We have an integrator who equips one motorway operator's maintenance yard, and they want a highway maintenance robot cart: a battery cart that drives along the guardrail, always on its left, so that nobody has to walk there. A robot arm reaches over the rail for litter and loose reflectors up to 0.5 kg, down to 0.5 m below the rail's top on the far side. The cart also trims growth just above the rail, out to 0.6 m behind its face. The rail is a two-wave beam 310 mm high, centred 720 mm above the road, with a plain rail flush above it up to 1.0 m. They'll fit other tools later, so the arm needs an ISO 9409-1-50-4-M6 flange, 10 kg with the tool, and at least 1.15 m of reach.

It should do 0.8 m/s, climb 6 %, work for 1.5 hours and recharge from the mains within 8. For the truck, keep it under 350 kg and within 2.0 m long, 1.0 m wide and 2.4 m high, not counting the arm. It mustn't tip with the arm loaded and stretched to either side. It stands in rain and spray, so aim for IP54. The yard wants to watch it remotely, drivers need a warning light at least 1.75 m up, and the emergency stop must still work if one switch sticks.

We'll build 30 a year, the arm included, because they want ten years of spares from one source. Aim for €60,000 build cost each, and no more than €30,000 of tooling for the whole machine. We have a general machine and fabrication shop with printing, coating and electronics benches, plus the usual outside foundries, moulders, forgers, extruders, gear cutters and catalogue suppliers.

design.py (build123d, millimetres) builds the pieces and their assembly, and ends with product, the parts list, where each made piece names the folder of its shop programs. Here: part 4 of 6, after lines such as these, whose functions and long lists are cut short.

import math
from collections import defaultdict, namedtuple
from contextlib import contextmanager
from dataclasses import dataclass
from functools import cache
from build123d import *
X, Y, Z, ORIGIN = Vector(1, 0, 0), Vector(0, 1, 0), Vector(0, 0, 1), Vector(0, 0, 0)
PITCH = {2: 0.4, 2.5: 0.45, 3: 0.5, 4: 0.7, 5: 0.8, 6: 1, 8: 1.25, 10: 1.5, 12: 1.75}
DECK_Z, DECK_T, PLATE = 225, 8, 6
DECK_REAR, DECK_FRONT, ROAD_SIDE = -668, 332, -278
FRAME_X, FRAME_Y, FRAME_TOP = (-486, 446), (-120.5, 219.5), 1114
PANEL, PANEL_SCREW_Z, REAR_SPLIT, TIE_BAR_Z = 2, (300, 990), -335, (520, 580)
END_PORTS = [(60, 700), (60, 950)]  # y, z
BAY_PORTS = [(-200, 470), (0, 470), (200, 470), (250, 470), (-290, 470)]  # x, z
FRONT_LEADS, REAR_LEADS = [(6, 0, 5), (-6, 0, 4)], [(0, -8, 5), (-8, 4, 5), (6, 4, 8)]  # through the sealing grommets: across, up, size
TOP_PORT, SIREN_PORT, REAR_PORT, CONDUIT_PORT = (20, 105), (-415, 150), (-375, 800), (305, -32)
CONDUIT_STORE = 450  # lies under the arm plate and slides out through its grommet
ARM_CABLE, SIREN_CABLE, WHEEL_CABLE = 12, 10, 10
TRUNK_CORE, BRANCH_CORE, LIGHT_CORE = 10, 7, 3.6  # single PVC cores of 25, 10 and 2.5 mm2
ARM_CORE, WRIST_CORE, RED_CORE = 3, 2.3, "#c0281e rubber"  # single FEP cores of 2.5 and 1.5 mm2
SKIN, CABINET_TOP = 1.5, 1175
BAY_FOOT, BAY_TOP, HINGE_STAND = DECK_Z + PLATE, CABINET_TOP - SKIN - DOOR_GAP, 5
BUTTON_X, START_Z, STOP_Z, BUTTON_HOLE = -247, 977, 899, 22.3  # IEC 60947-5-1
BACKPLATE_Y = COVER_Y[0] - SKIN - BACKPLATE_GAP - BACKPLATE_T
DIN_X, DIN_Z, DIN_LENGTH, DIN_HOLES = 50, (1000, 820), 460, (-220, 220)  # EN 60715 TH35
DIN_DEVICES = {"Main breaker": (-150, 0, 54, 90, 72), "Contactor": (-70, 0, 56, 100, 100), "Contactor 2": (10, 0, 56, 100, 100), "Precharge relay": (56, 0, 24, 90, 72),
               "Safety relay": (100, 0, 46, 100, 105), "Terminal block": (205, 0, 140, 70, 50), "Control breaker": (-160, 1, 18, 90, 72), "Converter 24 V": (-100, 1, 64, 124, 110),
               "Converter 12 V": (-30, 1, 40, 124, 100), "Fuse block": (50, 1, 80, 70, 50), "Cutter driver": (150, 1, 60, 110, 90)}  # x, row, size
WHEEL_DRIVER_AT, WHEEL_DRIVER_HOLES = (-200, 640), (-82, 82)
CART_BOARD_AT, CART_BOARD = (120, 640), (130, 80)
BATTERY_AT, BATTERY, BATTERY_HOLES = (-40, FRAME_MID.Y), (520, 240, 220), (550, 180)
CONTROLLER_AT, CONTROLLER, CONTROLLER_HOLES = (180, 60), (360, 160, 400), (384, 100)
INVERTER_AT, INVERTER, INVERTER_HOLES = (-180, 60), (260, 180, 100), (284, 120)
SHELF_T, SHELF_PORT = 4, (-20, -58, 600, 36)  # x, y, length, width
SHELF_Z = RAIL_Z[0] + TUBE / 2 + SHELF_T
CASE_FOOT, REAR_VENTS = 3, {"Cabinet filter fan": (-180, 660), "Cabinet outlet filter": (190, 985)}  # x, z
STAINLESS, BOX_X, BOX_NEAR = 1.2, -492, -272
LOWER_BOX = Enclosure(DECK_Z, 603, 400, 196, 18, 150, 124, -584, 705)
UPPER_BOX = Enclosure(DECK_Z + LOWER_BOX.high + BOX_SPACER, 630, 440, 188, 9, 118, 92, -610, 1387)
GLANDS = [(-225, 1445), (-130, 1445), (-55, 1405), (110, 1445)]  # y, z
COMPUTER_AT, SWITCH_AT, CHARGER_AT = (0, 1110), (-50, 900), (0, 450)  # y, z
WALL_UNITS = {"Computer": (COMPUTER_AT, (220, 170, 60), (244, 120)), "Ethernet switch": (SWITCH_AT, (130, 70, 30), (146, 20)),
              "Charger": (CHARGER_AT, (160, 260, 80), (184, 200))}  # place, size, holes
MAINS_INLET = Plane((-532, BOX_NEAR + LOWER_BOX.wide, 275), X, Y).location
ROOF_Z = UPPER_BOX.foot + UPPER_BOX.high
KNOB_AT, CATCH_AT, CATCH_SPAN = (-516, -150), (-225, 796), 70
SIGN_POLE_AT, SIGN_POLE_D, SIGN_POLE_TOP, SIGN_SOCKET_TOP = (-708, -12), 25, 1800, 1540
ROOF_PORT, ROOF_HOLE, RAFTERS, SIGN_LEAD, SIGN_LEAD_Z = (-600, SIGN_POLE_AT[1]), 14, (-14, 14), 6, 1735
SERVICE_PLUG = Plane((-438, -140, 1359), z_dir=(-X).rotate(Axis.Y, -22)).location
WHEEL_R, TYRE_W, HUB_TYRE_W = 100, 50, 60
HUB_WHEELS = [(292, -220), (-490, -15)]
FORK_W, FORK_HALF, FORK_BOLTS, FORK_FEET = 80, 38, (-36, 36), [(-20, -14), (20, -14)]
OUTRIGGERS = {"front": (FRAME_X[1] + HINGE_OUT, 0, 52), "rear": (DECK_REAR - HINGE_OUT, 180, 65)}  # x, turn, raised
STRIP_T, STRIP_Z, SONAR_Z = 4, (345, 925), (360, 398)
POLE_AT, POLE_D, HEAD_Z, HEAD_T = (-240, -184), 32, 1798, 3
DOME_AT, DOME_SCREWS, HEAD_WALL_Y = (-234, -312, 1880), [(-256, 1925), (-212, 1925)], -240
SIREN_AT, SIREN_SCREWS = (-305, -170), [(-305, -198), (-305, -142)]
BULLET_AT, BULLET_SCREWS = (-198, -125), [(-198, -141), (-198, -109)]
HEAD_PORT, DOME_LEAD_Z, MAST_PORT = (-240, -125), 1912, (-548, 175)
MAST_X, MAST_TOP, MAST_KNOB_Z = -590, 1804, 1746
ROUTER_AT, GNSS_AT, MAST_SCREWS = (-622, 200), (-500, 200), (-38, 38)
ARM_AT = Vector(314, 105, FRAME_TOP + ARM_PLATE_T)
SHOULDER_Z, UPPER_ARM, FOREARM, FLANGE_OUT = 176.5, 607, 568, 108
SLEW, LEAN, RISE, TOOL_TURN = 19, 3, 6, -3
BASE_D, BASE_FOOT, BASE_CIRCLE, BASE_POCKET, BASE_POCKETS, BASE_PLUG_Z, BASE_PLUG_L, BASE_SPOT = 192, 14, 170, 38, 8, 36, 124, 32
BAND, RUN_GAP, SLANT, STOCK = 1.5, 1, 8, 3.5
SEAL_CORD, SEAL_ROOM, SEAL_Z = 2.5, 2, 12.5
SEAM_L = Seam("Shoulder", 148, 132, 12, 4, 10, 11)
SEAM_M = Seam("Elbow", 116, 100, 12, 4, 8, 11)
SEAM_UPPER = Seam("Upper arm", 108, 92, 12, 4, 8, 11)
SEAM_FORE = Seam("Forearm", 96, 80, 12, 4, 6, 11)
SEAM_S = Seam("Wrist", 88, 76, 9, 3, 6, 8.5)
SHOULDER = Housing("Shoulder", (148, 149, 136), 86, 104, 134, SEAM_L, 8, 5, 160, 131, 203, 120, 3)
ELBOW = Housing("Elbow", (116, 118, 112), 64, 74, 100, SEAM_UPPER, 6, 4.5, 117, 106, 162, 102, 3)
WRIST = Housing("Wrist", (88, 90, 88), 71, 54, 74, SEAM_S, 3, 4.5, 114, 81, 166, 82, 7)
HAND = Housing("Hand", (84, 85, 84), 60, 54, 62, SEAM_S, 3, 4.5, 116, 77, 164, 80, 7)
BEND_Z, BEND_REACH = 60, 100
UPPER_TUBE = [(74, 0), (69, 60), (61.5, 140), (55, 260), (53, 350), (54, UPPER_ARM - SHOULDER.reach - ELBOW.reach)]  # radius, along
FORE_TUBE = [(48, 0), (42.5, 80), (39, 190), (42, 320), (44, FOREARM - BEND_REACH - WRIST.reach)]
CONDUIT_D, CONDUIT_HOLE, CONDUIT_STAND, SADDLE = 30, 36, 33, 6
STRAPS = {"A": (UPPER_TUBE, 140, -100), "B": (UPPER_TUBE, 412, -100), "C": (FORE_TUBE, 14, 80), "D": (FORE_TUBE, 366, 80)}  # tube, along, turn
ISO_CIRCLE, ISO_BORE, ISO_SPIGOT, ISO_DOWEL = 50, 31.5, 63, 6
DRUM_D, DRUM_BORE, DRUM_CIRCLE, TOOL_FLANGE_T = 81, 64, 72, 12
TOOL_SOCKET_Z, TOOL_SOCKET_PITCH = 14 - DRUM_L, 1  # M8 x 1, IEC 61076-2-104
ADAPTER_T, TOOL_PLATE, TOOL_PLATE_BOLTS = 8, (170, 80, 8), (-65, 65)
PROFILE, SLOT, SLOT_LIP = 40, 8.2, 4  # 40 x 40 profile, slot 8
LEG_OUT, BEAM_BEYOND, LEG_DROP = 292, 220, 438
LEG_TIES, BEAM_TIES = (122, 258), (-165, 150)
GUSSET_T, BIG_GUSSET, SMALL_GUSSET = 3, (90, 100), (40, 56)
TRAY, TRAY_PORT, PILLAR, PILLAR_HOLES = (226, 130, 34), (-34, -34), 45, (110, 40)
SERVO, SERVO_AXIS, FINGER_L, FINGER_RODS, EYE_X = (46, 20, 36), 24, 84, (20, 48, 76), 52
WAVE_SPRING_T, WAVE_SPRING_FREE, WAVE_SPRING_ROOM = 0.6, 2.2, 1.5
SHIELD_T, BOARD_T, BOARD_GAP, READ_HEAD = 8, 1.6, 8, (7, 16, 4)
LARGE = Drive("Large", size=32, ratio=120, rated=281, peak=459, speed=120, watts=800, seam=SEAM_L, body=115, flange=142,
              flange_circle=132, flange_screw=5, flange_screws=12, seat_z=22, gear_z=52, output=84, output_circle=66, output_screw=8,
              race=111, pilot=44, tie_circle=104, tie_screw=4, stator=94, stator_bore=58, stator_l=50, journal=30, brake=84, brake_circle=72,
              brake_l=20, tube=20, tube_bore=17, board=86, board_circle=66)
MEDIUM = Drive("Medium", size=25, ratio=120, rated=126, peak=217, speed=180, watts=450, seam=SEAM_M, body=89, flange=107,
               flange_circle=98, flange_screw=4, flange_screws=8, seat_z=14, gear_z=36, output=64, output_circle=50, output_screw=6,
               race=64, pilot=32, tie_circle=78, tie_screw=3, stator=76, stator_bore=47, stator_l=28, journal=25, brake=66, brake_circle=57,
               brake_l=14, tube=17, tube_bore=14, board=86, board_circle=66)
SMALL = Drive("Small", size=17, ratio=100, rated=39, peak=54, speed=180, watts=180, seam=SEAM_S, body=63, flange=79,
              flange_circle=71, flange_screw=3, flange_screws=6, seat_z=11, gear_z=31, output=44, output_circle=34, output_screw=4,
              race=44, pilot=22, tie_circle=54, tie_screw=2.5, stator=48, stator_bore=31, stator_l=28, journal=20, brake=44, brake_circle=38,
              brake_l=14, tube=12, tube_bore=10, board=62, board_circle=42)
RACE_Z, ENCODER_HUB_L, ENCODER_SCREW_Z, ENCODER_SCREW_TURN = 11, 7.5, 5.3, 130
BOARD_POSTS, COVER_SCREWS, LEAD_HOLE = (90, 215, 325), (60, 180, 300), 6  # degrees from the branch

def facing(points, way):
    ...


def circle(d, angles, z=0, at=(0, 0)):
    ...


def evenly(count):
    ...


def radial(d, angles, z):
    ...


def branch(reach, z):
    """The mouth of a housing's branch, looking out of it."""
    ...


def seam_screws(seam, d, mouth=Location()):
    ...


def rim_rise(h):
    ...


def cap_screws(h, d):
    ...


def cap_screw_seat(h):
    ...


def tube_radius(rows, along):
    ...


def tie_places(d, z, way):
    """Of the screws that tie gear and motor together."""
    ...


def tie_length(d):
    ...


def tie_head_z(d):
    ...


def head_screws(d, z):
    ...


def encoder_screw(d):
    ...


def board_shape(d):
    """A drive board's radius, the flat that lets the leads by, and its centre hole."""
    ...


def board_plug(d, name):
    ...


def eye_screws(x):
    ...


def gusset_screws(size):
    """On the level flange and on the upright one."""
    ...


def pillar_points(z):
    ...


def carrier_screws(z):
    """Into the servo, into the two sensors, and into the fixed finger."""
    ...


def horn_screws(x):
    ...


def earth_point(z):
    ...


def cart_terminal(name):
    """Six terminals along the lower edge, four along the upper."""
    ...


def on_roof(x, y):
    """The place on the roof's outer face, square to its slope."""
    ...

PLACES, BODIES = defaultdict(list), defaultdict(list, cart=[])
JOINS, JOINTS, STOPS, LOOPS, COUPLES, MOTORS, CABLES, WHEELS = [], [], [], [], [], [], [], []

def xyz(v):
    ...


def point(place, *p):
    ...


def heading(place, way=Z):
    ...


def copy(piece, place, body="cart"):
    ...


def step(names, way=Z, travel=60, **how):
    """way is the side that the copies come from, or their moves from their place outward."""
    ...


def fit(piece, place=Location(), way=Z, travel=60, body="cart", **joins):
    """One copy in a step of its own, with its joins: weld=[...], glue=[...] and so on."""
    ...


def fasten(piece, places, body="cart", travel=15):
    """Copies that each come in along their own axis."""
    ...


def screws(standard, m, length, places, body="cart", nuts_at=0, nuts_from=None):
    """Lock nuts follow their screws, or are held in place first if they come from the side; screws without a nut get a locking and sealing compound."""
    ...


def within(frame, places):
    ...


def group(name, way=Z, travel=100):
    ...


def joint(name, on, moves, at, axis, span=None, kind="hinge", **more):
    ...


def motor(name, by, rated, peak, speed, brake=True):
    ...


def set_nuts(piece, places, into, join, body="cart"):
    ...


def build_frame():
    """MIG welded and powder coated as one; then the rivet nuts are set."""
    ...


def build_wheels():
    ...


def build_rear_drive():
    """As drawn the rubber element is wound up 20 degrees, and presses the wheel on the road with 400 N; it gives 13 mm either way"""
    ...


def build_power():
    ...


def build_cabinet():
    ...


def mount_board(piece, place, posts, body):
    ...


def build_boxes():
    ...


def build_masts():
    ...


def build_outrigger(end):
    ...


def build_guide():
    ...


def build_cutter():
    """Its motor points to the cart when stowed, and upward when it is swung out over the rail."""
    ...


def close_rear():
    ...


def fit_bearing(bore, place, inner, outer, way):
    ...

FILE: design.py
def build_joint(name, way, last=False):
    """A housing with its module and cap."""
    h, d, frame, out, case, output = AXES[name]
    back, rotor, size, m = heading(frame), f"{name} rotor", d.name, d.tie_screw
    at = lambda z: frame * Pos(0, 0, z)
    with group(name, way, 40):
        housing = fit(f"{h.name} housing", frame, body=case)
        with group(f"{name} module", -back, d.cover_z + 20):
            shell = fit(f"{size} motor housing", frame, body=case)
            front_bearing = fit_bearing(d.journal, at(d.gear_z + 4), rotor, case, back)
            stator = fit(f"{size} stator", frame, back, 70, case, glue=[shell])
            with group(rotor, back, 100):  # a sleeve anvil backs the front bearing's inner ring through the empty seal bore
                shaft = fit(f"{size} motor shaft", frame, body=rotor)
                magnets = fit(f"{size} rotor", frame, back, 100, rotor, glue=[shaft])
                rear_bearing = fit_bearing(d.journal, at(d.shield_z - 2), rotor, case, back)
            JOINS.extend([[front_bearing[1], shell, "glue"], [front_bearing[0], shaft, "press"], [rear_bearing[0], shaft, "press"]])
            fit(f"{size} shaft seal", at(d.gear_z - 2), -back, 20, case, press=[shell])  # greased, over the shaft's nose with its lip trailing
            generator = fit(f"{size} wave generator", frame, -back, 20, rotor, press=[shaft])  # pressed home while the shaft's rear end is open for the anvil
            with group(f"{name} gear", -back, 20):  # an anvil backs the flexspline's boss through the empty cup
                gear = [copy(f"{size} flexspline", out, output), copy(f"{size} gear case", frame, case)]
                step(gear)
                fit("Dowel 4x10", out * Pos(d.output_circle / 2, 0, -2), -back, 10, output, press=[gear[0]])  # every dowel is pressed, m6 in H7, with retaining compound
            screws("ISO4762", m, tie_length(d), within(frame, tie_places(d, tie_head_z(d), Z if d.tied_from_behind else -Z)), case)
            fit(f"{size} wave spring", at(d.shield_z + 5 - (WAVE_SPRING_FREE - WAVE_SPRING_ROOM) / 2), back, 40, case)  # the rear bearing floats
            shield = fit(f"{size} end shield", frame, back, body=case)
            fit("Thin lead bush" if d is SMALL else "Lead bush", frame * Pos(d.lead_x, 0, d.shield_z - 2), back, 15, case, glue=[shield])
            brake = [copy(f"{size} brake", frame, case), copy(f"{size} brake disc", frame, rotor)]
            step(brake, back)
            JOINS.append([brake[1], shaft, "press"])
            screws("ISO4762", m, 16, within(frame, facing(circle(d.brake_circle, COVER_SCREWS, d.brake_z + 9), Z)), case)
            fit(f"{size} motor encoder", at(d.encoder_z), back, 10, rotor, glue=[shaft])
            with group(f"{name} brake cover", back, 50):
                cover = fit(f"{size} brake cover", frame, body=case)
                fit("Motor read head", frame * Pos(d.head_x, 0, d.wall_z - READ_HEAD[2]), -back, 40, case)
                fit("Output read head", frame * Pos(d.head_x, 0, d.cover_z), back, 10, case)
                screws("ISO4762", 2, 16 if d is LARGE else 14, within(frame, facing(head_screws(d, d.cover_z + READ_HEAD[2]), Z)), case)
            screws("ISO4762", m, 5 * round((d.cover_z - d.shield_z + 1.7 * m) / 5), within(frame, facing(circle(d.cover_circle, COVER_SCREWS, d.cover_z), Z)), case)
        front = 2 + d.flange_screw
        screws("ISO4762", d.flange_screw, {5: 25, 4: 16, 3: 12}[d.flange_screw], within(frame, facing(circle(d.flange_circle, evenly(d.flange_screws), front), -Z)), case)
        fit(f"{size} gap seal", frame, -back, 10, case, press=[housing])
        with group(f"{name} output", -back, d.cover_z + 20):
            flange_ = fit("Tool drum" if last else f"{size} output flange", out, body=output)
            tube = fit(f"{size} cable tube", out, back, 15, output, glue=[flange_])
            fit(f"{size} V-ring", out, back, d.cover_z, output, press=[tube])
            fit(f"{size} cable bush", out * Pos(0, 0, -d.seam.depth), -back, 15, output, glue=[flange_])
        screws("ISO4762", d.output_screw, {8: 20, 6: 16, 4: 16}[d.output_screw], within(out, facing(circle(d.output_circle, evenly(6), -3), -Z)), output)
        rings = fit_bearing(d.tube, at(d.wall_z + 2), output, case, back)
        JOINS.append([rings[1], cover, "press"])
        fit(f"{size} output encoder", at(d.cover_z), back, 10, output)
        screws("ISO4026", 3, 4, [at(d.cover_z) * encoder_screw(d)], output)
        mount_board("Wrist drive board" if d is SMALL else "Arm drive board", at(d.cover_z), circle(d.board_circle, BOARD_POSTS), case)
        with group(f"{name} cap", back, 70):
            cap = fit(f"{h.name} cap", frame, body=case)
            set_nuts("Cap insert", within(frame, cap_screws(h, h.rim_bore - 0.5)), cap, "press", case)  # knurled and melted in
            step([copy(f"{h.name} cap seal", at(h.rim_z - rim_rise(h) - SEAL_Z), case)], in_place="opened")  # stretched over the lip
        screws("ISO10642", 3, 10, within(frame, cap_screws(h, cap_screw_seat(h))), case)
    parent, child, sense = (output, case, 1) if way.dot(back) > 0.9 else (case, output, -1)
    # The arm's own ranges. With this tool's conduit on, the soft limits are: J1 +-170, J2 +-100, J3 +-70, J4 to J6 +-90, which its store covers
    joint(name, parent, child, point(frame, 0, 0, RACE_Z), back, (-160 - ELBOW_BEND, 160 - ELBOW_BEND) if d is MEDIUM else (-360, 360))
    joint(rotor, case, rotor, point(frame, 0, 0, d.gear_z + 7.5), back)
    COUPLES.append({"follows": rotor, "drive": name, "ratio": sense * d.ratio, "between": [generator, gear[0]], "unit": True})
    motor(name, [stator, magnets], d.rated, d.peak, d.speed)


def close_seam(seam, mouth, body):
    screws("ISO10642", seam.screw, 14 if seam.screw == 4 else 10, seam_screws(seam, seam.d - 2 * BAND, mouth), body)
    step([copy(f"{seam.name} band", mouth, body)], in_place="opened")  # a closed band, parked on the link and stretched over the seam


def mouth_of(h):
    return branch(h.reach, h.branch_z)


# Each housing's frame (z toward its cap, x along its branch) and its output's, from the base out
ELBOW_BEND = RISE - LEAN - 90
FLIP = Rot(180, 0, 0)
OUT1 = Pos(ARM_AT + Z * (SHOULDER_Z - SHOULDER.branch_z))
AT1 = OUT1 * Rot(0, 0, SLEW - 90)
OUT2 = AT1 * mouth_of(SHOULDER)
AT2 = OUT2 * Rot(0, 0, LEAN)
UPPER_AT = AT2 * mouth_of(SHOULDER)
AT3 = UPPER_AT * Pos(0, 0, UPPER_TUBE[-1][1]) * FLIP * mouth_of(ELBOW).inverse()
OUT3 = AT3 * Rot(0, 0, 180 + ELBOW_BEND)
BEND_AT = OUT3 * FLIP
FORE_AT = BEND_AT * branch(BEND_REACH, BEND_Z)
AT4 = FORE_AT * Pos(0, 0, FORE_TUBE[-1][1]) * FLIP * mouth_of(WRIST).inverse()
OUT4 = AT4 * Rot(0, 0, RISE)
AT5 = OUT4 * mouth_of(WRIST).inverse()
OUT5 = AT5 * Rot(0, 0, -90)
AT6 = OUT5 * mouth_of(HAND).inverse()
OUT6 = AT6 * Rot(0, 0, 180 + TOOL_TURN)
FLANGE_AT = OUT6 * Pos(0, 0, HAND.branch_z - FLANGE_OUT)
BEAM_TOP = FLANGE_AT * Pos(0, 0, -ADAPTER_T - TOOL_PLATE[2])
TRAY_AT = BEAM_TOP * Pos(-LEG_OUT, 0, -LEG_DROP)
GRIPPER_AT = TRAY_AT * Pos(0, 0, -PANEL - PILLAR - GUSSET_T)

# Housing, module, their two frames, and the bodies of housing and output
AXES = {"J1": (SHOULDER, LARGE, AT1, OUT1, "shoulder", "cart"),
        "J2": (SHOULDER, LARGE, AT2, OUT2, "upper arm", "shoulder"),
        "J3": (ELBOW, MEDIUM, AT3, OUT3, "upper arm", "forearm"),
        "J4": (WRIST, SMALL, AT4, OUT4, "forearm", "wrist 1"),
        "J5": (WRIST, SMALL, AT5, OUT5, "wrist 1", "wrist 2"),
        "J6": (HAND, SMALL, AT6, OUT6, "wrist 2", "tool")}


def strap_place(key):
    rows, along, turn = STRAPS[key]
    return ("upper arm", UPPER_AT * Pos(0, 0, along) * Rot(0, 0, turn)) if rows is UPPER_TUBE else ("forearm", FORE_AT * Pos(0, 0, along) * Rot(0, 0, turn))


def build_arm():
    base = Pos(ARM_AT)
    fit("Dowel 6x16", base * Pos(BASE_CIRCLE / 2, 0, -8), press=["Arm plate-1"])
    fit("Arm base", base)
    screws("ISO4762", 8, 30, within(base, facing(circle(BASE_CIRCLE, evenly(4), BASE_FOOT), Z)))
    fasten("Base plug", within(base, radial(SEAM_L.d + 1, (180,), BASE_PLUG_Z)), travel=30)
    build_joint("J1", Z)
    close_seam(SEAM_L, OUT1, "cart")
    build_joint("J2", heading(OUT2))
    close_seam(SEAM_L, OUT2, "shoulder")
    fit("Upper arm tube", UPPER_AT, heading(UPPER_AT), 30, "upper arm")
    close_seam(SEAM_L, UPPER_AT, "upper arm")
    build_joint("J3", heading(UPPER_AT))
    close_seam(SEAM_UPPER, AT3 * mouth_of(ELBOW), "upper arm")
    fit("Forearm bend", BEND_AT, heading(BEND_AT), 30, "forearm")
    close_seam(SEAM_M, OUT3, "forearm")
    fit("Forearm tube", FORE_AT, heading(FORE_AT), 30, "forearm")
    close_seam(SEAM_FORE, FORE_AT, "forearm")
    build_joint("J4", heading(FORE_AT))
    close_seam(SEAM_S, AT4 * mouth_of(WRIST), "forearm")
    build_joint("J5", -heading(OUT4))
    close_seam(SEAM_S, OUT4, "wrist 1")
    build_joint("J6", -heading(OUT5), last=True)
    close_seam(SEAM_S, OUT5, "wrist 2")
    step([band := copy("Flange band", OUT6 * Pos(0, 0, -SEAM_S.band), "tool")], in_place="opened")
    JOINS.append([band, "Tool drum-1", "press"])  # it grips its groove by its own stretch
    fasten("Tool socket", within(OUT6, radial(DRUM_D, (90,), TOOL_SOCKET_Z)), "tool")
    fit("Tool flange", FLANGE_AT, -Z, 20, "tool")
    screws("ISO4762", 3, 16, within(FLANGE_AT, facing(circle(DRUM_CIRCLE, evenly(6), 3.5), -Z)), "tool")
    for key, (rows, along, _) in STRAPS.items():
        body, place = strap_place(key)
        strap = copy(f"Conduit strap {key}", place, body)
        step([strap], in_place="opened")
        saddle = place * Pos(tube_radius(rows, along) + SADDLE, 0, 0)
        fit("Conduit eye", saddle, heading(saddle, X), 20, body)
        for screw in within(saddle, eye_screws(3)):
            screws("ISO7380", 4, 8, [screw], body)
        JOINS.append([strap, "Upper arm tube-1" if rows is UPPER_TUBE else "Forearm tube-1", "clamp"])


def slot_nuts(places, way, travel):
    for place in places:
        fit("Slot nut", place, way, travel, "tool")


def build_tool():
    ahead, half = heading(FLANGE_AT, X), PROFILE / 2
    fit("Dowel 6x16", FLANGE_AT * Pos(ISO_CIRCLE / 2, 0, -7), -Z, 20, "tool", press=["Tool flange-1"])
    fit("Tool adapter", FLANGE_AT, -Z, 20, "tool")
    fit("Tool plate", BEAM_TOP, -Z, 20, "tool")
    screws("ISO10642", 6, 25, within(BEAM_TOP, facing(circle(ISO_CIRCLE, evenly(4)), -Z)), "tool")
    corner = BEAM_TOP * Pos(half - LEG_OUT, 0, -PROFILE) * FLIP
    braces = [TRAY_AT * Rot(0, 0, turn) * Pos(half, 0, 0) for turn in (0, 180)]
    in_slot = lambda frame, screw, along: frame * Plane(screw.position - heading(screw) * (GUSSET_T + SLOT_LIP), along, heading(screw)).location
    with group("tool frame", -Z):
        fit("Tool beam", BEAM_TOP * Pos(half - LEG_OUT, 0, -half) * Rot(0, 90, 0), body="tool")
        slot_nuts([BEAM_TOP * Pos(x, 0, -SLOT_LIP) for x in TOOL_PLATE_BOLTS], ahead, BEAM_BEYOND + 90)
        slot_nuts([in_slot(corner, gusset_screws(BIG_GUSSET)[0], X)], -ahead, 100)
        fit("Tool leg", TRAY_AT, -ahead, body="tool")
        screws("ISO7380", 8, 60, within(TRAY_AT, facing([(-half, 0, LEG_DROP - half)], -X)), "tool")
        slot_nuts([in_slot(corner, gusset_screws(BIG_GUSSET)[1], Z)] + [in_slot(b, gusset_screws(SMALL_GUSSET)[1], Z) for b in braces], -Z, LEG_DROP)
        fit("Corner gusset", corner, ahead, body="tool")
        screws("ISO7380", 6, 12, within(corner, gusset_screws(BIG_GUSSET)), "tool")
        tray = fit("Tool tray", TRAY_AT, -Z, body="tool")
        fit("Tray grommet", TRAY_AT * Pos(*TRAY_PORT) * FLIP, Z, 12, "tool", snap=[tray])
        screws("ISO4762", 8, 20, within(TRAY_AT, facing([Z * -PANEL], -Z)), "tool")
        for brace in braces:
            level, upright = within(brace, gusset_screws(SMALL_GUSSET))
            fit("Tray gusset", brace, heading(brace, X), body="tool")
            screws("ISO7380", 6, 14, [level], "tool", nuts_at=GUSSET_T + PANEL)
            screws("ISO7380", 6, 12, [upright], "tool")
        for p in pillar_points(-PANEL - PILLAR):
            fit("Gripper pillar", TRAY_AT * Pos(p), -Z, body="tool")
            screws("ISO7380", 4, 8, [TRAY_AT * Pos(p.X, p.Y, 0)], "tool")
        with group("gripper", -Z):
            pivot, side = GRIPPER_AT * Pos(0, 0, -SERVO_AXIS), SERVO[0] / 2 + 4.5
            fit("Gripper plate", GRIPPER_AT, body="tool")
            servo = [copy("Gripper servo", GRIPPER_AT, "tool"), copy("Servo horns", pivot, "jaw")]
            step(servo, -Z)
            fit("Fixed finger", GRIPPER_AT, -Z, body="tool")
            into_servo, into_sensors, into_finger = carrier_screws(GUSSET_T)
            screws("ISO7380", 3, 8, within(GRIPPER_AT, facing(into_servo, Z)), "tool")
            screws("ISO7380", 3, 6, within(GRIPPER_AT, facing(into_finger, Z)), "tool")
            for s in (-1, 1):
                fit("Moving finger", pivot * Pos(s * (side + 1), 0, 0), ahead * s, 10, "jaw")
                for z in FINGER_RODS * (s < 0):
                    fit("Finger rod", pivot * Plane((-side, 0, -z), Z, X).location, -Z, body="jaw")
                screws("ISO7380", 3, 6, within(pivot, facing(horn_screws(s * (side + 2)) + [(s * (side + 2), 0, -z) for z in FINGER_RODS], X * s)), "jaw")
            for s in (-1, 1):
                fit("Tool sensor", GRIPPER_AT * Pos(s * EYE_X, 0, 0), -Z, body="tool")
            screws("ISO7380", 3, 8, within(GRIPPER_AT, facing(into_sensors, Z)), "tool")
        screws("ISO7380", 4, 8, within(GRIPPER_AT, facing(pillar_points(0), -Z)), "tool")
    screws("ISO7380", 6, 20, within(BEAM_TOP, facing([(x, 0, TOOL_PLATE[2]) for x in TOOL_PLATE_BOLTS], Z)), "tool")
    ties = [(TRAY_AT * Pos(0, 0, z), "Tool leg-1") for z in LEG_TIES] + [(BEAM_TOP * Pos(x, 0, -half) * Rot(0, -90, 0), "Tool beam-1") for x in BEAM_TIES]
    for place, profile in ties:
        step([tie := copy("Cable tie", place, "tool")], in_place="tied")
        JOINS.append([tie, profile, "tie"])
    joint("grip", "tool", "jaw", pivot.position, -ahead, (0, 45))
    motor("grip", servo, 1, 2.5, 300, brake=False)


build_frame()
build_rear_drive()
build_wheels()
build_power()
build_cabinet()
build_boxes()
build_masts()
build_guide()
STROKES = {f"{end} lift": build_outrigger(end) for end in OUTRIGGERS}
build_cutter()
close_rear()
build_arm()
build_tool()


# ---------------------------------------------------------------- cables

Stop = namedtuple("Stop", "body at free")


def laid(body, frame, *points, free=False):
    return [Stop(body, point(frame, p), free) for p in points]


def hanging(*points, body="cart", frame=Location()):
    return laid(body, frame, *points, free=True)


def cable(d, *runs, finish="black rubber"):
    """A cable rounds the corners of a laid run and passes through the points of a hanging one; a bare point is a corner on the cart."""
    stops = [stop for run in runs for stop in (run if isinstance(run, list) else [Stop("cart", Vector(run), False)])]
    legs = [b.at - a.at for a, b in zip(stops, stops[1:])]
    turns = [0, *(math.tan(math.radians(u.get_angle(v)) / 2) + 1e-6 for u, v in zip(legs, legs[1:])), 0]
    through = [(stops[0].body, stops[0].at, legs[0])]
    for k, (body, at, free) in enumerate(stops[1:-1], 1):
        u, v = legs[k - 1:k + 1]
        reach = turns[k] * min(5 * d, u.length / (turns[k - 1] + turns[k]), v.length / (turns[k] + turns[k + 1]))
        through += [(body, at, u / u.length ** 2 + v / v.length ** 2)] if free else [(body, at - u.normalized() * reach, u), (body, at + v.normalized() * reach, v)]
    through.append((stops[-1].body, stops[-1].at, legs[-1]))
    through = [a for a, b in zip(through, through[1:]) if (b[1] - a[1]).length > 0.5] + through[-1:]
    CABLES.append({"d": d, "finish": finish, "through": [[body, xyz(at), xyz(way.normalized())] for body, at, way in through]})


def plugged(d, name, over, seat=3):
    """Across the board at that height, and down into a plug."""
    return board_plug(d, name) + Z * over, board_plug(d, name) + Z * seat


def to_socket(d, name, lane):
    """The supply's two cores (lanes -1 and 1) end in an upright plug on a wrist's board and in a lying one on the others; lane 0 is the CAN pair."""
    if not lane:
        return plugged(d, "bus", 14)
    ways = (Z * 27, Z * 9) if d is SMALL else (Vector(0, -36, 12), Vector(0, -19, 3), Vector(0, -5, 3))
    return [board_plug(d, name) + X * lane * (1.5 if d is SMALL else 2.5) + way for way in ways]


def through_tube(name, lane):
    """From behind a joint's output flange up its cable tube, where the harness twists, to its board."""
    _, d, frame, out, case, output = AXES[name]
    ends, aside = to_socket(d, "through", lane), Y * lane * ARM_CORE
    return laid(output, out, aside + Z * -4, aside + Z * 6) + laid(case, frame, aside + Z * ends[0].Z, *ends)


def from_branch(name, lane):
    """From a housing's branch past the motor and through the brake cover's slot to the board."""
    h, d, frame, _, case, _ = AXES[name]
    ends, x, y, z = to_socket(d, "branch", lane), (d.body + ARM_CORE) / 2, lane * ARM_CORE, d.brake_z - 2
    return laid(case, frame, (x, y, h.branch_z), (x, y, z), (x - 0.12 * (ends[0].Z - z), y + 2, ends[0].Z), *ends)


def wire_arm():
    for lane, finish in ((-1, "black rubber"), (0, "#8a8d90 rubber"), (1, RED_CORE)):
        aside = Y * lane * ARM_CORE
        cable(ARM_CORE, laid("cart", Pos(ARM_AT + aside), (14 - SEAM_L.d / 2, 0, BASE_PLUG_Z), Z * BASE_PLUG_Z), through_tube("J1", lane), finish=finish)
        cable(ARM_CORE, from_branch("J1", lane)[::-1], through_tube("J2", lane), finish=finish)
        cable(ARM_CORE, from_branch("J2", lane)[::-1], from_branch("J3", lane), finish=finish)
        cable(WRIST_CORE, through_tube("J3", lane)[::-1], laid("forearm", BEND_AT, aside + Z * BEND_Z), from_branch("J4", lane), finish=finish)
        cable(WRIST_CORE, through_tube("J4", lane)[::-1], from_branch("J5", lane), finish=finish)
        cable(WRIST_CORE, through_tube("J5", lane)[::-1], from_branch("J6", lane), finish=finish)
    cable(3.5, laid("wrist 2", AT6, *plugged(SMALL, "tool", 29)[::-1], Z * (SMALL.board_z + 30)), laid("tool", OUT6, Z * TOOL_SOCKET_Z, (0, DRUM_D / 2 - 8, TOOL_SOCKET_Z)))
    for _, d, frame, _, case, _ in AXES.values():
        brake_top, head_top, hole = d.brake_z + d.brake_l, d.cover_z + READ_HEAD[2], board_plug(d, "lead hole").X
        past = max(d.lead_x, board_shape(d)[1] + 2.5)
        leads = {"motor": (d.lead, "#e07020", [(d.lead_x, 0, d.stator_z + d.stator_l), (d.lead_x, 0, brake_top), (past, -2.5, d.cover_z + 2)]),
                 "brake": (1.5, "#c0281e", [(d.lead_x, -4, brake_top), (past, -5, d.cover_z + 2)]),
                 "motor encoder": (1.2, "#8a8d90", [(d.head_x, 0, d.wall_z), (d.head_x, 0, head_top), (hole + 1, 0.5, d.board_z)]),
                 "output encoder": (1.2, "#8a8d90", [((d.head_x + hole) / 2, -2, head_top), (hole - 0.5, -1, d.board_z)])}
        for plug, (size, colour, points) in leads.items():
            over, seat = plugged(d, plug, min(4 + 3.5 * size, 17.5), 2)
            cable(size, laid(case, frame, *points, (*points[-1][:2], over.Z), over, seat), finish=f"{colour} rubber")


def wired(*points, out=18):
    """Corners (x, z) in front of the backplate."""
    return laid("cart", Pos(0, BACKPLATE_Y - out, 0), *[(x, 0, z) for x, z in points])


def terminal(device, side, z, across=0):
    """From a rail device's upper (1) or lower (-1) terminals to the height z."""
    x, row, _, high, _ = DIN_DEVICES[device]
    return (x + across, DIN_Z[row] + side * high / 2), (x + across, z)


def from_board(name, *points):
    """From a terminal of the cart's board, on through corners (x, z)."""
    at = cart_terminal(name)
    x, z = CART_BOARD_AT[0] + at.X, CART_BOARD_AT[1] + at.Y
    return wired((x, z), (x, z + math.copysign(35, at.Y)), *points, out=BOARD_GAP + BOARD_T + 5)


def via_port(port, dx, dz, y=SHELF_PORT[1]):
    """Down the backplate and through one of the bay's grommets into the frame."""
    x, z = BAY_PORTS[port][0] + dx, BAY_PORTS[port][1] + dz
    return laid("cart", Location(), (x, BACKPLATE_Y - 22, z + 60), (x, BACKPLATE_Y - 22, z), (x, y, z))


def up_shelf(port, dx, dz, z):
    """Through a bay grommet and up through the shelf's slot."""
    run = via_port(port, dx, dz, SHELF_PORT[1] - dz)
    return run + [Stop("cart", Vector(run[-1].at.X, run[-1].at.Y, z), False)]


def via_end(port, dy, dz, x_in, x_out):
    y, z = END_PORTS[port]
    return laid("cart", Pos(0, y + dy, z + dz), X * x_in, X * x_out)


def via_grommet(piece, lead, inside, outside):
    """Out through its own hole in a sealing grommet."""
    return laid("cart", PLACES[piece][0] * Pos(*lead[:2]), Z * inside, Z * -outside)


def cores(d, route):
    """A plus and a minus core side by side; route gives the runs for an offset."""
    for aside, finish in ((-0.55 * d, RED_CORE), (0.55 * d, "black rubber")):
        cable(d, *route(aside), finish=finish)


def link(d, a, b, *between, out=18, **finish):
    """From one rail device's terminal to another's."""
    cable(d, wired(*terminal(*a), *between, *terminal(*b)[::-1], out=out), **finish)


def wire_supply():
    battery_top, inverter_top, front, (x, z) = DECK_Z + BATTERY[2], SHELF_Z + INVERTER[2], CONTROLLER_AT[1] - CONTROLLER[1] / 2, WHEEL_DRIVER_AT
    cores(TRUNK_CORE, lambda s: (wired(*terminal("Main breaker", 1, 1095 + s, 2 * s), (-290 - s, 1095 + s), out=22), via_port(4, -s, 8, 60 + 10 * s), (-290 - s, 60 + 10 * s, battery_top)))
    link(TRUNK_CORE, ("Main breaker", -1, 915, -11), ("Contactor", -1, 915, -14), finish=RED_CORE)
    link(TRUNK_CORE, ("Contactor", 1, 1090, -14), ("Contactor 2", 1, 1090, -14), finish=RED_CORE)
    link(TRUNK_CORE, ("Contactor 2", -1, 915, -14), ("Terminal block", -1, 915, -60), finish=RED_CORE)
    link(TRUNK_CORE, ("Main breaker", -1, 900, 11), ("Terminal block", -1, 900, -45), out=30)
    link(LIGHT_CORE, ("Contactor 2", 1, 1070, -6), ("Precharge relay", 1, 1070, -5), out=32, finish=RED_CORE)
    link(LIGHT_CORE, ("Contactor 2", -1, 934, -6), ("Precharge relay", -1, 934, -5), out=32, finish=RED_CORE)
    cores(LIGHT_CORE, lambda s: [wired(*terminal("Main breaker", -1, 900, s - 10)[:1], *terminal("Control breaker", 1, 900, s)[:1], out=44)])
    for converter, over in (("Converter 24 V", 898), ("Converter 12 V", 908)):
        cores(LIGHT_CORE, lambda s: [wired(*terminal("Control breaker", 1, over - s, s), *terminal(converter, 1, over - s, -s)[::-1], out=49)])
        cores(LIGHT_CORE, lambda s: [wired(*terminal(converter, -1, over - 168 + s, s), *terminal("Fuse block", -1, over - 168 + s, 878 - over - s)[::-1], out=12)])
    cores(LIGHT_CORE, lambda s: [wired(*terminal("Terminal block", -1, 900, s - 32)[:1], *terminal("Cutter driver", 1, 900, s + 23)[:1])])
    cores(BRANCH_CORE, lambda s: [wired(*terminal("Terminal block", -1, 722 - s, s + 15), (x + 40 - s, 722 - s), (x + 40 - s, z + 50), out=28)])
    cores(BRANCH_CORE, lambda s: (wired(*terminal("Terminal block", -1, 600, s + 45), out=22), up_shelf(3, s, s, 690 + s), (-120 - s, SHELF_PORT[1] - s, 690 + s),
                                  (-120 - s, 5, 690 + s), (-120 - s, 5, inverter_top)))
    cable(8, (-120, 120, inverter_top), (-120, 120, 720), (CONTROLLER_AT[0] - CONTROLLER[0] / 2, 120, 720))
    plug = point(PLACES["Base plug"][0], 0, 0, BASE_PLUG_L)
    cable(ARM_CABLE, (*TOP_PORT, SHELF_Z + CONTROLLER[2]), (*TOP_PORT, FRAME_TOP + 6), (*TOP_PORT, plug.Z), plug)
    lug, green = point(earth_point(SHELF_Z), 0, -20, 3), "#7fae2c rubber"
    cable(4, (lug.X, INVERTER_AT[1] + INVERTER[1] / 2, lug.Z + 5), lug, finish=green)
    cable(4, (30, front + CONTROLLER[1], lug.Z + 20), (30, lug.Y - 16, lug.Z + 20), lug + Vector(0, -16, 2), lug, finish=green)
    half, inlet = WALL_UNITS["Charger"][1][1] / 2, point(MAINS_INLET, 0, 0, -20)
    cable(8, inlet, (inlet.X, 40, inlet.Z), (inlet.X, 40, CHARGER_AT[1] - half))
    cable(9, (-540, 52, CHARGER_AT[1] + half), via_end(0, -8, -4, -540, -425), (-425, -58, 660), (-425, -58, 590), (-280, -58, 590), (-280, -58, battery_top))


def wire_stop():
    (x, z), relay = WHEEL_DRIVER_AT, "Safety relay"
    link(4, ("Fuse block", 1, 880), (relay, -1, 880, -18), out=24)
    link(4, (relay, 1, 1110, -12), ("Contactor", 1, 1110), out=50)
    link(4, (relay, 1, 1080, -18), ("Precharge relay", 1, 1080), out=44)
    link(4, ("Precharge relay", -1, 930, 5), ("Contactor 2", -1, 930), out=46)
    link(4, (relay, -1, 925, 6), ("Cutter driver", 1, 925, -15), out=50)
    cable(4, wired(*terminal(relay, -1, 708), (x + 15, 708), (x + 15, z + 50), out=40))
    cable(4, wired(*terminal(relay, -1, 935, 14), (204, 935), out=42), up_shelf(2, 4, 12, 760), (204, CONTROLLER_AT[1] - CONTROLLER[1] / 2, 760))
    cable(4, from_board("stop monitor", (162, 745), (94, 745)), wired(*terminal(relay, -1, 890, -6)[::-1], out=10))
    for button, over, out in ((START_Z, 1120, 60), (STOP_Z, 1130, 70)):
        back = ROAD_SIDE + 42
        door = laid("main door", Location(), (BUTTON_X, back, button), (BUTTON_X, back + 18, button), (-290, back + 18, button), (-330, back - 24, button))
        cable(4, door, hanging((-362, back - 14, button - 60), (-370, back + 20, button - 50)), wired((-370, over), *terminal(relay, 1, over, 6)[::-1], out=out))
    link(LIGHT_CORE, ("Fuse block", 1, 928, -30), ("Contactor", -1, 928, 14), out=10, finish=RED_CORE)
    link(LIGHT_CORE, ("Contactor", 1, 1075, 14), ("Contactor 2", 1, 1075, 14), out=60, finish=RED_CORE)
    cable(LIGHT_CORE, from_board("supply", (0, 572), (0, 890)), wired(*terminal("Contactor 2", -1, 925, 14)[::-1], out=40), finish=RED_CORE)
    cable(LIGHT_CORE, from_board("supply", (18, 572)), wired(*terminal("Fuse block", -1, 720, -32)[::-1]))

def wire_wheels():
    (x, z), (rear, front), (steer_x, steer_y) = WHEEL_DRIVER_AT, PLACES["Wheel socket"], HUB_WHEELS[0]
    for socket_, port, across in ((rear, 0, -6), (front, 1, 50)):
        end, run = point(socket_, 0, 0, -20), via_port(port, -6, -8, -50)
        cable(WHEEL_CABLE, wired((x + across, z - 50), (x + across, z - 85)), run, (end.X, end.Y, run[-1].at.Z), end)
    axle = lambda k, body: laid(body, Pos(*HUB_WHEELS[k], WHEEL_R), Y * FORK_HALF, Y * (FORK_HALF + 42))
    cable(WHEEL_CABLE, axle(1, "rocker"), laid("cart", rear, Z * 110, Z * 50))
    cable(WHEEL_CABLE, axle(0, "steering"), hanging((steer_x - 65, steer_y + 105, 92), (steer_x - 50, steer_y + 165, 100)), laid("cart", front, Z * 95, Z * 50))  # the bow takes the full lock
    top = BAY_FOOT + SKIN + 70
    cable(6, wired(*terminal("Terminal block", -1, 560, 62), (steer_x - 12, 440), out=28), (steer_x - 12, steer_y + 55, top))
    cable(4, wired(*terminal("Cutter driver", -1, 750, 20), (steer_x + 24, 750), (steer_x + 24, 440), out=40), (steer_x + 24, steer_y + 45, top))


def wire_attachments():
    (front, rear), gearbox, (fan_x, fan_z) = PLACES["Actuator case"], PLACES["Swing gearbox"][0], REAR_VENTS["Cabinet filter fan"]
    via_front = lambda k, out: via_grommet("Front lead grommet", FRONT_LEADS[k], 60 + 10 * k, out)
    via_rear = lambda k, out: via_grommet("Rear lead grommet", REAR_LEADS[k], 70, out)
    cable(5, from_board("supply", (40, 572)), wired(*terminal("Fuse block", -1, 720, -10)[::-1]))
    cable(5, from_board("front lift"), up_shelf(2, -11, 4, 700), (390, -62, 700), via_front(0, 42), laid("front actuator", front, (0, -70, 60), (0, -22, 60)))
    cable(4, from_board("obstacle"), up_shelf(2, -11, -4, 710), (380, -54, 710), via_front(1, 18), (466, 40, 630), (498, 30, 600), (498, -40, 490), (466, -84, 450),
          (466, -90, SONAR_Z[1] + 13))
    cable(5, from_board("rear lift"), up_shelf(1, 10, 6, 792), via_rear(0, 24), (REAR_PORT[0], 245, 705), (-620, 245, 705), laid("rear actuator", rear, (0, 60, 60), (0, 22, 60)))
    cable(5, from_board("cutter swing"), up_shelf(1, 11, -3, 804), via_rear(1, 60), laid("cart", gearbox, (-32, -30, -236), (-32, -30, -170)))
    cable(8, wired(*terminal("Cutter driver", -1, 730, -15), (3, 700), out=50), up_shelf(1, 3, 11, 815), via_rear(2, 40), hanging((-325, 300, 825), (-255, 320, 915)),  # the bow takes the full swing
          laid("cutter", PLACES["Cutter head"][0], (-190, 72, 100), (-31, 72, 100)))
    cable(4, from_board("bus", (WHEEL_DRIVER_AT[0] + 60, 712)), wired((WHEEL_DRIVER_AT[0] + 60, WHEEL_DRIVER_AT[1] + 50)))
    cable(4, from_board("bus"), wired(*terminal("Cutter driver", -1, 735)[::-1]))
    cable(4, wired(*terminal("Fuse block", -1, 560, -5)), up_shelf(1, -12, 0, 770), (fan_x + 54, 150, 770), (fan_x + 54, 150, fan_z + 54), (fan_x + 54, FRAME_Y[1] + PANEL - 40, fan_z + 54))


def wire_boxes():
    wall, front = BOX_X - STAINLESS - 18, BOX_X - 90
    under, over, switch = COMPUTER_AT[1] - 85, COMPUTER_AT[1] + 85, SWITCH_AT[1] + 35
    fan = lambda box: laid("cart", Pos(box.vent_x + box.vent_cut / 2 - 8, BOX_NEAR, box.vent_z - box.vent_cut / 2 + 8), Y * 80, Y * 40)
    from_switch = lambda y, z: laid("cart", Pos(0, y, 0), (wall - 12, 0, SWITCH_AT[1]), (front, 0, SWITCH_AT[1]), (front, 0, z))
    gland = lambda k: laid("cart", Pos(0, *GLANDS[k]), X * front, X * (BOX_X + 38))
    cable(4, wired(*terminal("Fuse block", -1, 580, -36)), up_shelf(0, 8, 8, 708), via_end(0, 4, 8, -420, front), fan(LOWER_BOX))
    cable(5, wired(*terminal("Fuse block", -1, 565, -25)), up_shelf(0, 10, -2, 955), via_end(1, 8, 5, -420, wall), (wall, 68, under))
    cable(4, wired((WHEEL_DRIVER_AT[0] + 20, WHEEL_DRIVER_AT[1] - 50)), up_shelf(0, 4, -11, 962), via_end(1, 0, 11, -420, wall), (wall, 60, under))
    cable(5, wired(*terminal("Fuse block", -1, 590, -15)), up_shelf(1, -8, 5, 950), via_end(1, -8, 0, -420, wall), (wall, 20, 965), (wall, 0, 955), (wall, 0, switch))
    cable(5, (CONTROLLER_AT[0] - CONTROLLER[0] / 2, 64, 920), via_end(1, 4, -8, -420, wall), (wall, 64, SWITCH_AT[1]), (wall, SWITCH_AT[0] + 65, SWITCH_AT[1]))
    cable(5, (wall, -60, switch), (wall, -60, under))
    cable(3, (wall, -90, over), (wall, -90, 1260), fan(UPPER_BOX))
    cable(3, (wall, -40, over), (wall, -40, 1260), (*KNOB_AT, 1400), (*KNOB_AT, point(on_roof(*KNOB_AT), 0, 0, -7).Z))
    x, y = SIGN_POLE_AT[0] + SIGN_LEAD, SIGN_POLE_AT[1]
    cable(3, from_switch(-7, 1380), (*ROOF_PORT, 1430), (*ROOF_PORT, ROOF_Z + 20), (x, y, ROOF_Z + 14), (x, y, 1708), (x - SIGN_LEAD, y + 3, SIGN_LEAD_Z),
          (x - SIGN_LEAD, y - SIGN_POLE_D / 2, SIGN_LEAD_Z))
    droop = [(-432, -135, 1432), (-406, -145, 1365), (-346, -150, 1293), (-270, -150, 1256), (-228, -148, 1290), (-220, -146, 1369), (-223, -146, 1534), (-192, -140, 1668), (-226, -128, 1760)]
    head = Pos(*HEAD_PORT, 0)
    cable(8, from_switch(-93, 1380), gland(1), hanging(*droop), laid("cart", head, (0, -4, HEAD_Z - 8), (0, -4, DOME_LEAD_Z)), (DOME_AT[0], HEAD_WALL_Y, DOME_LEAD_Z))
    cable(6, from_switch(-64, 1340), gland(2), hanging((-432, -75, 1396), *[Vector(p) + Vector(3, 8, -3) for p in droop[1:]]), laid("cart", head, (0, 5, HEAD_Z - 8), (-4, 5, HEAD_Z + 59)),
          (BULLET_AT[0] - 22, BULLET_AT[1], HEAD_Z + 59))
    cable(6, from_switch(-107, 1380), gland(0), hanging((-434, -200, 1432), (-418, -160, 1385)), laid("cart", SERVICE_PLUG, Z * -22, ORIGIN))
    mast = [(-436, 135, 1440), (-452, 180, 1450), (-506, 182, 1520), (-544, 176, 1640), (-548, 175, 1760)]
    cable(8, from_switch(7, 1340), gland(3), hanging(*mast), (*MAST_PORT, 1790), (*MAST_PORT, 1860), (ROUTER_AT[0] + 23, MAST_PORT[1], 1860))
    cable(4, (ROUTER_AT[0] + 23, GNSS_AT[1], MAST_TOP + 15), (GNSS_AT[0] - 34, GNSS_AT[1], MAST_TOP + 15))
    cable(7, hanging((-124, 30, 150), (-120, 34, 176), (-108, 55, 192), frame=PLACES["Siren"][0]))
    top = Pos(*SIREN_PORT, 0)
    cable(SIREN_CABLE, from_board("siren", (60, 545)), up_shelf(1, 3, -1, 1000), laid("cart", top, Z * 1040, Z * 1150), hanging((-470, 180, 1240), (-477, 186, 1361), (-500, 192, 1489), (-520, 130, 1640),
          (-470, 10, 1725), (-400, -80, 1790)), (-335, -80, 1830), (-335, SIREN_AT[1] + 44, 1830))


def wire_tool():
    def eye(key):
        (body, place), (rows, along, _) = strap_place(key), STRAPS[key]
        return hanging(Z * -12, Z * 12, body=body, frame=place * Pos(tube_radius(rows, along) + SADDLE + CONDUIT_STAND, 0, 0))

    store = hanging((-190, -22, 1050), (-190, -24, 890), (-95, -26, 1020 - CONDUIT_STORE / 2), (0, -20, 890), frame=Pos(*CONDUIT_PORT))
    conduit = (store + hanging((*CONDUIT_PORT, FRAME_TOP - 30), (*CONDUIT_PORT, FRAME_TOP), (*CONDUIT_PORT, ARM_AT.Z + 20), (284, -52, 1250)) + hanging((271, -72, 1335), body="upper arm") + eye("A")
               + hanging((243, -97, 1690), body="upper arm") + eye("B") + hanging((300, -112, 1960), (345, -75, 2058), (356, 0, 2078), body="upper arm")
               + hanging((364, 52, 2034), body="forearm") + eye("C") + hanging((546, 130, 2011), body="forearm") + eye("D") + hanging((812, 290, 2056), body="forearm")
               + hanging((848, 335, 1985), (856, 270, 1905), body="wrist 1") + hanging((-108, 85, 6), (-62, 42, 24), body="tool", frame=BEAM_TOP))
    cable(CONDUIT_D, conduit)
    ends = (("servo", (0, -SERVO[1] / 2, -10)), *(("tool sensors", (s * EYE_X, -12, -12)) for s in (-1, 1)))
    for k, (name, (x, y, z)) in enumerate(ends):
        lane = 4 * k
        beam = hanging((-48, 24, 26), (-70, 4 + lane, 16), (-120, lane, 3), (BEAM_TIES[0], lane, 3), (-235, 8 + lane, 12), (-LEG_OUT + lane, 26, -10), body="tool", frame=BEAM_TOP)
        leg = laid("tool", TRAY_AT, (lane, 24, LEG_DROP - 60), (lane, 24, 95), (-30 - lane / 2, 24, 75), (-30 - lane, -34, 50), (-30 - lane, -34, -30), (x, -42, -40))
        cable(3, from_board(name, (196 + lane, 708)), up_shelf(2, lane - 2, -10, 740), (80, -48, 740), (80, -48, 1075), store[0].at + Z * 25, conduit, beam, leg, laid("tool", GRIPPER_AT, (x, -42, z), (x, y, z)))


wire_supply()
wire_stop()
wire_wheels()
wire_attachments()
wire_boxes()
wire_arm()
wire_tool()

# ---------------------------------------------------------------- the list of pieces

S235, DC01, INOX, FREE_STEEL = "mild steel S235", "steel DC01", "stainless steel 304", "free-cutting steel 11SMnPb30"
ALLOY, SHEET_ALLOY, PROFILE_ALLOY, CAST_ALLOY = "aluminium 6061-T6", "aluminium 5052-H32", "aluminium 6063-T6", "aluminium A356"
ORANGE, GREY, LEG_GREY, WHITE, ARM_PAINT, STEEL = "#ee8418 paint", "#d5dadc paint", "#8f9693 paint", "#f1f0ea paint", "#d3d6dc paint", "stainless steel"


def made(folder, material, finish, **more):
    return {"folder": folder, "material": material, "finish": finish, **more}


def bought(what, finish=None, grams=None, **more):
    return {key: value for key, value in {"bought": what, "finish": finish, "grams": grams, **more}.items() if value}


def thread(d, start, end, male=False, pitch=None):
    return {"male": male, "d": d, "pitch": pitch or PITCH[d], "from": xyz(start), "to": xyz(end)}


def tapped_holes(m, points, out, depth):
    return [thread(m, p, Vector(p) - out * depth) for p in points]


def output_threads(d):
    return tapped_holes(d.output_screw, circle(d.output_circle, evenly(6), 3), -Z, 2 * d.output_screw + 3)


def encoder_threads(d):
    return [thread(3, point(encoder_screw(d), 0, 0, 0.5), point(encoder_screw(d), 0, 0, -4))]


def spacer_threads(m, length):
    return [thread(m, ORIGIN, Z * 10), thread(m, Z * length, Z * (length - 10))]


PIECES = {
    "Deck": made("deck", S235, GREY),
    "Rear post": made("rear_post", S235, GREY),
    "Front post": made("front_post", S235, GREY),
    "Stub post": made("stub_post", S235, GREY),
    "Aerial mast": made("aerial_mast", S235, GREY),
    "Long rail": made("long_rail", S235, GREY),
    "Cross rail": made("cross_rail", S235, GREY),
    "Long sill": made("long_sill", S235, GREY),
    "Cross sill": made("cross_sill", S235, GREY),
    "Steering pad": made("steering_pad", S235, GREY),
    "Hinge gusset": made("hinge_gusset", S235, GREY),
    "Floor plate": made("floor_plate", SHEET_ALLOY, "aluminium"),
    "Hinge bush": made("hinge_bush", S235, GREY),
    "Frame sleeve": made("frame_sleeve", S235, GREY),
    "Guide sleeve": made("guide_sleeve", S235, WHITE),
    "Mast cap": made("mast_cap", S235, GREY),
    "Tie bar": made("tie_bar", S235, GREY),
    "Arm plate": made("arm_plate", ALLOY, GREY),
    "Shelf": made("shelf", SHEET_ALLOY, "aluminium"),
    "Top panel": made("top_panel", SHEET_ALLOY, ORANGE),
    "End panel": made("end_panel", SHEET_ALLOY, ORANGE),
    "Port panel": made("port_panel", SHEET_ALLOY, ORANGE),
    "Rear panel": made("rear_panel", SHEET_ALLOY, ORANGE),
    "Cover": made("cover", DC01, ORANGE),
    "Cover back": made("cover_back", DC01, ORANGE),
    "Bay": made("bay", DC01, ORANGE),
    "Pole bracket": made("pole_bracket", S235, GREY),
    "Main door": made("main_door", DC01, ORANGE),
    "Lower door": made("lower_door", INOX, STEEL),
    "Lower box": made("lower_box", INOX, STEEL),
    "Upper door": made("upper_door", INOX, STEEL),
    "Upper box": made("upper_box", INOX, STEEL),
    "Main gasket": made("main_gasket", "foam", "black foam"),
    "Lower gasket": made("lower_gasket", "foam", "black foam"),
    "Upper gasket": made("upper_gasket", "foam", "black foam"),
    "Port gasket": made("port_gasket", "foam", "black foam"),
    "Keeper": made("keeper", INOX, STEEL),
    "Backplate": made("backplate", SHEET_ALLOY, "aluminium"),
    "Vented side": made("vented_side", INOX, STEEL),
    "Gable": made("gable", INOX, STEEL),
    "Roof": made("roof", INOX, STEEL),
    "Sign socket": made("sign_socket", INOX, STEEL),
    "Sign pole": made("sign_pole", INOX, STEEL),
    "Sign shelf": made("sign_shelf", INOX, STEEL),
    "Sign hoop": made("sign_hoop", INOX, STEEL),
    "Pole foot": made("pole_foot", ALLOY, "aluminium"),
    "Camera pole": made("camera_pole", PROFILE_ALLOY, "aluminium"),
    "Head plate": made("head_plate", INOX, STEEL),
    "Mast plate": made("mast_plate", SHEET_ALLOY, "aluminium"),
    "Fork plate": made("fork_plate", S235, GREY),
    "Inner fork plate": made("inner_fork_plate", S235, GREY),
    "Rocker": made("rocker", S235, GREY),
    "Leg plate": made("leg_plate", S235, LEG_GREY),
    "Leg tube": made("leg_tube", S235, LEG_GREY),
    "Axle lug": made("axle_lug", S235, LEG_GREY),
    "Axle spacer": made("axle_spacer", FREE_STEEL, "zinc steel"),
    "Outrigger arm": made("outrigger_arm", S235, LEG_GREY),
    "Actuator bracket": made("actuator_bracket", S235, GREY),
    "Bracket cheek": made("bracket_cheek", S235, GREY),
    "Clevis pin": made("clevis_pin", FREE_STEEL, "zinc steel"),
    "Guide tube": made("guide_tube", S235, WHITE),
    "Guide strip": made("guide_strip", S235, WHITE),
    "Roller tab": made("roller_tab", S235, WHITE),
    "Rear roller tab": made("roller_tab", S235, GREY),
    "Rear guide arm": made("rear_guide_arm", S235, GREY),
    "Swing plate": made("swing_plate", S235, GREY),
    "Swing hub": made("swing_hub", S235, GREY),
    "Swing arm": made("swing_arm", S235, GREY),
    "Arm base": made("arm_base", ALLOY, ARM_PAINT),
    "Shoulder housing": made("shoulder_housing", CAST_ALLOY, ARM_PAINT),
    "Shoulder cap": made("shoulder_cap", "PA12", "#eceef2 paint"),
    "Shoulder cap seal": bought("O-ring 124 x 2.5, NBR", "black rubber", material="rubber NBR"),
    "Elbow housing": made("elbow_housing", CAST_ALLOY, ARM_PAINT),
    "Elbow cap": made("elbow_cap", "PA12", "#eceef2 paint"),
    "Elbow cap seal": bought("O-ring 99 x 2.5, NBR", "black rubber", material="rubber NBR"),
    "Wrist housing": made("wrist_housing", CAST_ALLOY, ARM_PAINT),
    "Wrist cap": made("wrist_cap", "PA12", "#aab3c2 paint"),
    "Wrist cap seal": bought("O-ring 74 x 2.5, NBR", "black rubber", material="rubber NBR"),
    "Hand housing": made("hand_housing", CAST_ALLOY, ARM_PAINT),
    "Hand cap": made("hand_cap", "PA12", "#aab3c2 paint"),
    "Hand cap seal": bought("O-ring 70 x 2.5, NBR", "black rubber", material="rubber NBR"),
    "Upper arm tube": made("upper_arm_tube", CAST_ALLOY, ARM_PAINT),
    "Forearm tube": made("forearm_tube", CAST_ALLOY, ARM_PAINT),
    "Forearm bend": made("forearm_bend", CAST_ALLOY, ARM_PAINT),
    "Shoulder band": bought("flat sealing band 143 mm, NBR", "black rubber", material="rubber NBR"),
    "Elbow band": bought("flat sealing band 111 mm, NBR", "black rubber", material="rubber NBR"),
    "Upper arm band": bought("flat sealing band 103 mm, NBR", "black rubber", material="rubber NBR"),
    "Forearm band": bought("flat sealing band 91 mm, NBR", "black rubber", material="rubber NBR"),
    "Wrist band": bought("flat sealing band 83 mm, NBR", "black rubber", material="rubber NBR"),
    "Flange band": bought("flat sealing band 78 mm, NBR", "black rubber", material="rubber NBR"),
    "Large output flange": made("large_output_flange", ALLOY, "aluminium"),
    "Large motor housing": made("large_motor_housing", ALLOY, "aluminium"),
    "Large motor shaft": made("large_motor_shaft", "alloy steel 42CrMo4", "steel"),
    "Large end shield": made("large_end_shield", ALLOY, "aluminium"),
    "Large brake cover": made("large_brake_cover", ALLOY, "aluminium"),
    "Large cable tube": made("large_cable_tube", INOX, STEEL),
    "Large gear case": bought("hollow strain wave reducer size 32, 120:1, high-torque series, with crossed roller bearing for 580 N m of tilt", "steel", 1750, threads=tapped_holes(LARGE.tie_screw, circle(LARGE.tie_circle, evenly(4), LARGE.gear_z), Z, 2 * LARGE.tie_screw + 2)),
    "Large flexspline": bought("hollow strain wave reducer size 32, 120:1, high-torque series, with crossed roller bearing for 580 N m of tilt", "steel", 1400, threads=output_threads(LARGE)),
    "Large wave generator": bought("hollow strain wave reducer size 32, 120:1, high-torque series, with crossed roller bearing for 580 N m of tilt", "steel", 300),
    "Large stator": bought("frameless servo motor 94 x 50 mm, 48 V 800 W, 3.2 N m, 8 N m peak", "copper", 1200),
    "Large rotor": bought("frameless servo motor 94 x 50 mm, 48 V 800 W, 3.2 N m, 8 N m peak", "blackened steel", 380),
    "Large brake": bought("spring-applied brake 48 V, 4 N m", "blackened steel", 480),
    "Large brake disc": bought("spring-applied brake 48 V, 4 N m", "blackened steel", 70),
    "Large motor encoder": bought("magnetic code ring 28 x 39", "blackened steel", 10),
    "Large output encoder": bought("magnetic code ring 20 x 39 on a hub for a set screw", "blackened steel", 22, threads=encoder_threads(LARGE)),
    "Large cable bush": bought("plain bush 17 x 20 x 10, nylon", "white plastic", 1),
    "Large shaft seal": bought("rotary shaft seal 30 x 40 x 4, NBR", "black rubber", material="rubber NBR"),
    "Large gap seal": bought("thin axial lip seal with steel insert for bore 142.5, NBR", "black rubber", material="rubber NBR"),
    "Large V-ring": bought("V-ring seal for a 21 mm shaft, NBR", "black rubber", material="rubber NBR"),
    "Large wave spring": bought("wave spring washer for bearing bore 42", "blackened steel", material="spring steel", flexible=True),
    "Medium output flange": made("medium_output_flange", ALLOY, "aluminium"),
    "Medium motor housing": made("medium_motor_housing", ALLOY, "aluminium"),
    "Medium motor shaft": made("medium_motor_shaft", "alloy steel 42CrMo4", "steel"),
    "Medium end shield": made("medium_end_shield", ALLOY, "aluminium"),
    "Medium brake cover": made("medium_brake_cover", ALLOY, "aluminium"),
    "Medium cable tube": made("medium_cable_tube", INOX, STEEL),
    "Medium gear case": bought("hollow strain wave reducer size 25, 120:1, high-torque series, with crossed roller bearing", "steel", 800),
    "Medium flexspline": bought("hollow strain wave reducer size 25, 120:1, high-torque series, with crossed roller bearing", "steel", 500, threads=output_threads(MEDIUM)),
    "Medium wave generator": bought("hollow strain wave reducer size 25, 120:1, high-torque series, with crossed roller bearing", "steel", 150),
    "Medium stator": bought("frameless servo motor 76 mm, 48 V 450 W, 1.4 N m, 3.5 N m peak", "copper", 440),
    "Medium rotor": bought("frameless servo motor 76 mm, 48 V 450 W, 1.4 N m, 3.5 N m peak", "blackened steel", 130),
    "Medium brake": bought("spring-applied brake 48 V, 2 N m", "blackened steel", 210),
    "Medium brake disc": bought("spring-applied brake 48 V, 2 N m", "blackened steel", 40),
    "Medium motor encoder": bought("magnetic code ring 23 x 34", "blackened steel", 10),
    "Medium output encoder": bought("magnetic code ring 17 x 34 on a hub for a set screw", "blackened steel", 22, threads=encoder_threads(MEDIUM)),
    "Medium cable bush": bought("plain bush 14 x 17 x 10, nylon", "white plastic", 1),
    "Medium shaft seal": bought("rotary shaft seal 25 x 35 x 4, NBR", "black rubber", material="rubber NBR"),
    "Medium gap seal": bought("thin axial lip seal with steel insert for bore 107.5, NBR", "black rubber", material="rubber NBR"),
    "Medium V-ring": bought("V-ring seal for a 18 mm shaft, NBR", "black rubber", material="rubber NBR"),
    "Medium wave spring": bought("wave spring washer for bearing bore 37", "blackened steel", material="spring steel", flexible=True),
    "Small output flange": made("small_output_flange", ALLOY, "aluminium"),
    "Small motor housing": made("small_motor_housing", ALLOY, "aluminium"),
    "Small motor shaft": made("small_motor_shaft", "alloy steel 42CrMo4", "steel"),
    "Small end shield": made("small_end_shield", ALLOY, "aluminium"),
    "Small brake cover": made("small_brake_cover", ALLOY, "aluminium"),
    "Small cable tube": made("small_cable_tube", INOX, STEEL),
    "Small gear case": bought("hollow strain wave reducer size 17, 100:1, with crossed roller bearing", "steel", 420),
    "Small flexspline": bought("hollow strain wave reducer size 17, 100:1, with crossed roller bearing", "steel", 170, threads=output_threads(SMALL)),
    "Small wave generator": bought("hollow strain wave reducer size 17, 100:1, with crossed roller bearing", "steel", 60),
    "Small stator": bought("frameless servo motor 48 mm, 48 V 180 W, 0.55 N m, 1.5 N m peak", "copper", 160),
    "Small rotor": bought("frameless servo motor 48 mm, 48 V 180 W, 0.55 N m, 1.5 N m peak", "blackened steel", 45),
    "Small brake": bought("spring-applied brake 48 V, 0.7 N m", "blackened steel", 80),
    "Small brake disc": bought("spring-applied brake 48 V, 0.7 N m", "blackened steel", 22),
    "Small motor encoder": bought("magnetic code ring 18 x 29", "blackened steel", 10),
    "Small output encoder": bought("magnetic code ring 12 x 29 on a hub for a set screw", "blackened steel", 22, threads=encoder_threads(SMALL)),
    "Small cable bush": bought("plain bush 10 x 12 x 7, nylon", "white plastic", 1),
    "Small shaft seal": bought("rotary shaft seal 20 x 30 x 4, NBR", "black rubber", material="rubber NBR"),
    "Small gap seal": bought("thin axial lip seal with steel insert for bore 79.5, NBR", "black rubber", material="rubber NBR"),
    "Small V-ring": bought("V-ring seal for a 13 mm shaft, NBR", "black rubber", material="rubber NBR"),
    "Small wave spring": bought("wave spring washer for bearing bore 32", "blackened steel", material="spring steel", flexible=True),
    "Lead bush": bought("insulating bush 5.3 x 6.5 x 10, nylon", "white plastic", 0.2),
    "Thin lead bush": bought("insulating bush 3.3 x 4.5 x 10, nylon", "white plastic", 0.1),
    "Arm drive board": made("arm_drive_board", "FR4", "#1f6b3a plastic"),
    "Wrist drive board": made("wrist_drive_board", "FR4", "#1f6b3a plastic"),
    "Cart board": made("cart_board", "FR4", "#1f6b3a plastic"),
    "Bearing 6801 inner": bought("BEARING 6801"),
    "Bearing 6801 outer": bought("BEARING 6801"),
    "Bearing 6803 inner": bought("BEARING 6803"),
    "Bearing 6803 outer": bought("BEARING 6803"),
    "Bearing 6804 inner": bought("BEARING 6804"),
    "Bearing 6804 outer": bought("BEARING 6804"),
    "Bearing 6805 inner": bought("BEARING 6805"),
    "Bearing 6805 outer": bought("BEARING 6805"),
    "Bearing 6806 inner": bought("ball bearing 6806-2RS, 30 x 42 x 7", "steel"),
    "Bearing 6806 outer": bought("ball bearing 6806-2RS, 30 x 42 x 7", "steel"),
    "Motor read head": bought("magnetic encoder read head 3.3 V, incremental", "black plastic", 2, threads=tapped_holes(2, [(0, y, READ_HEAD[2]) for y in (-5, 5)], Z, READ_HEAD[2])),
    "Output read head": bought("magnetic encoder read head 3.3 V, 19 bit absolute", "black plastic", 2),
    "Tool drum": made("tool_drum", ALLOY, "aluminium"),
    "Tool flange": made("tool_flange", ALLOY, "aluminium"),
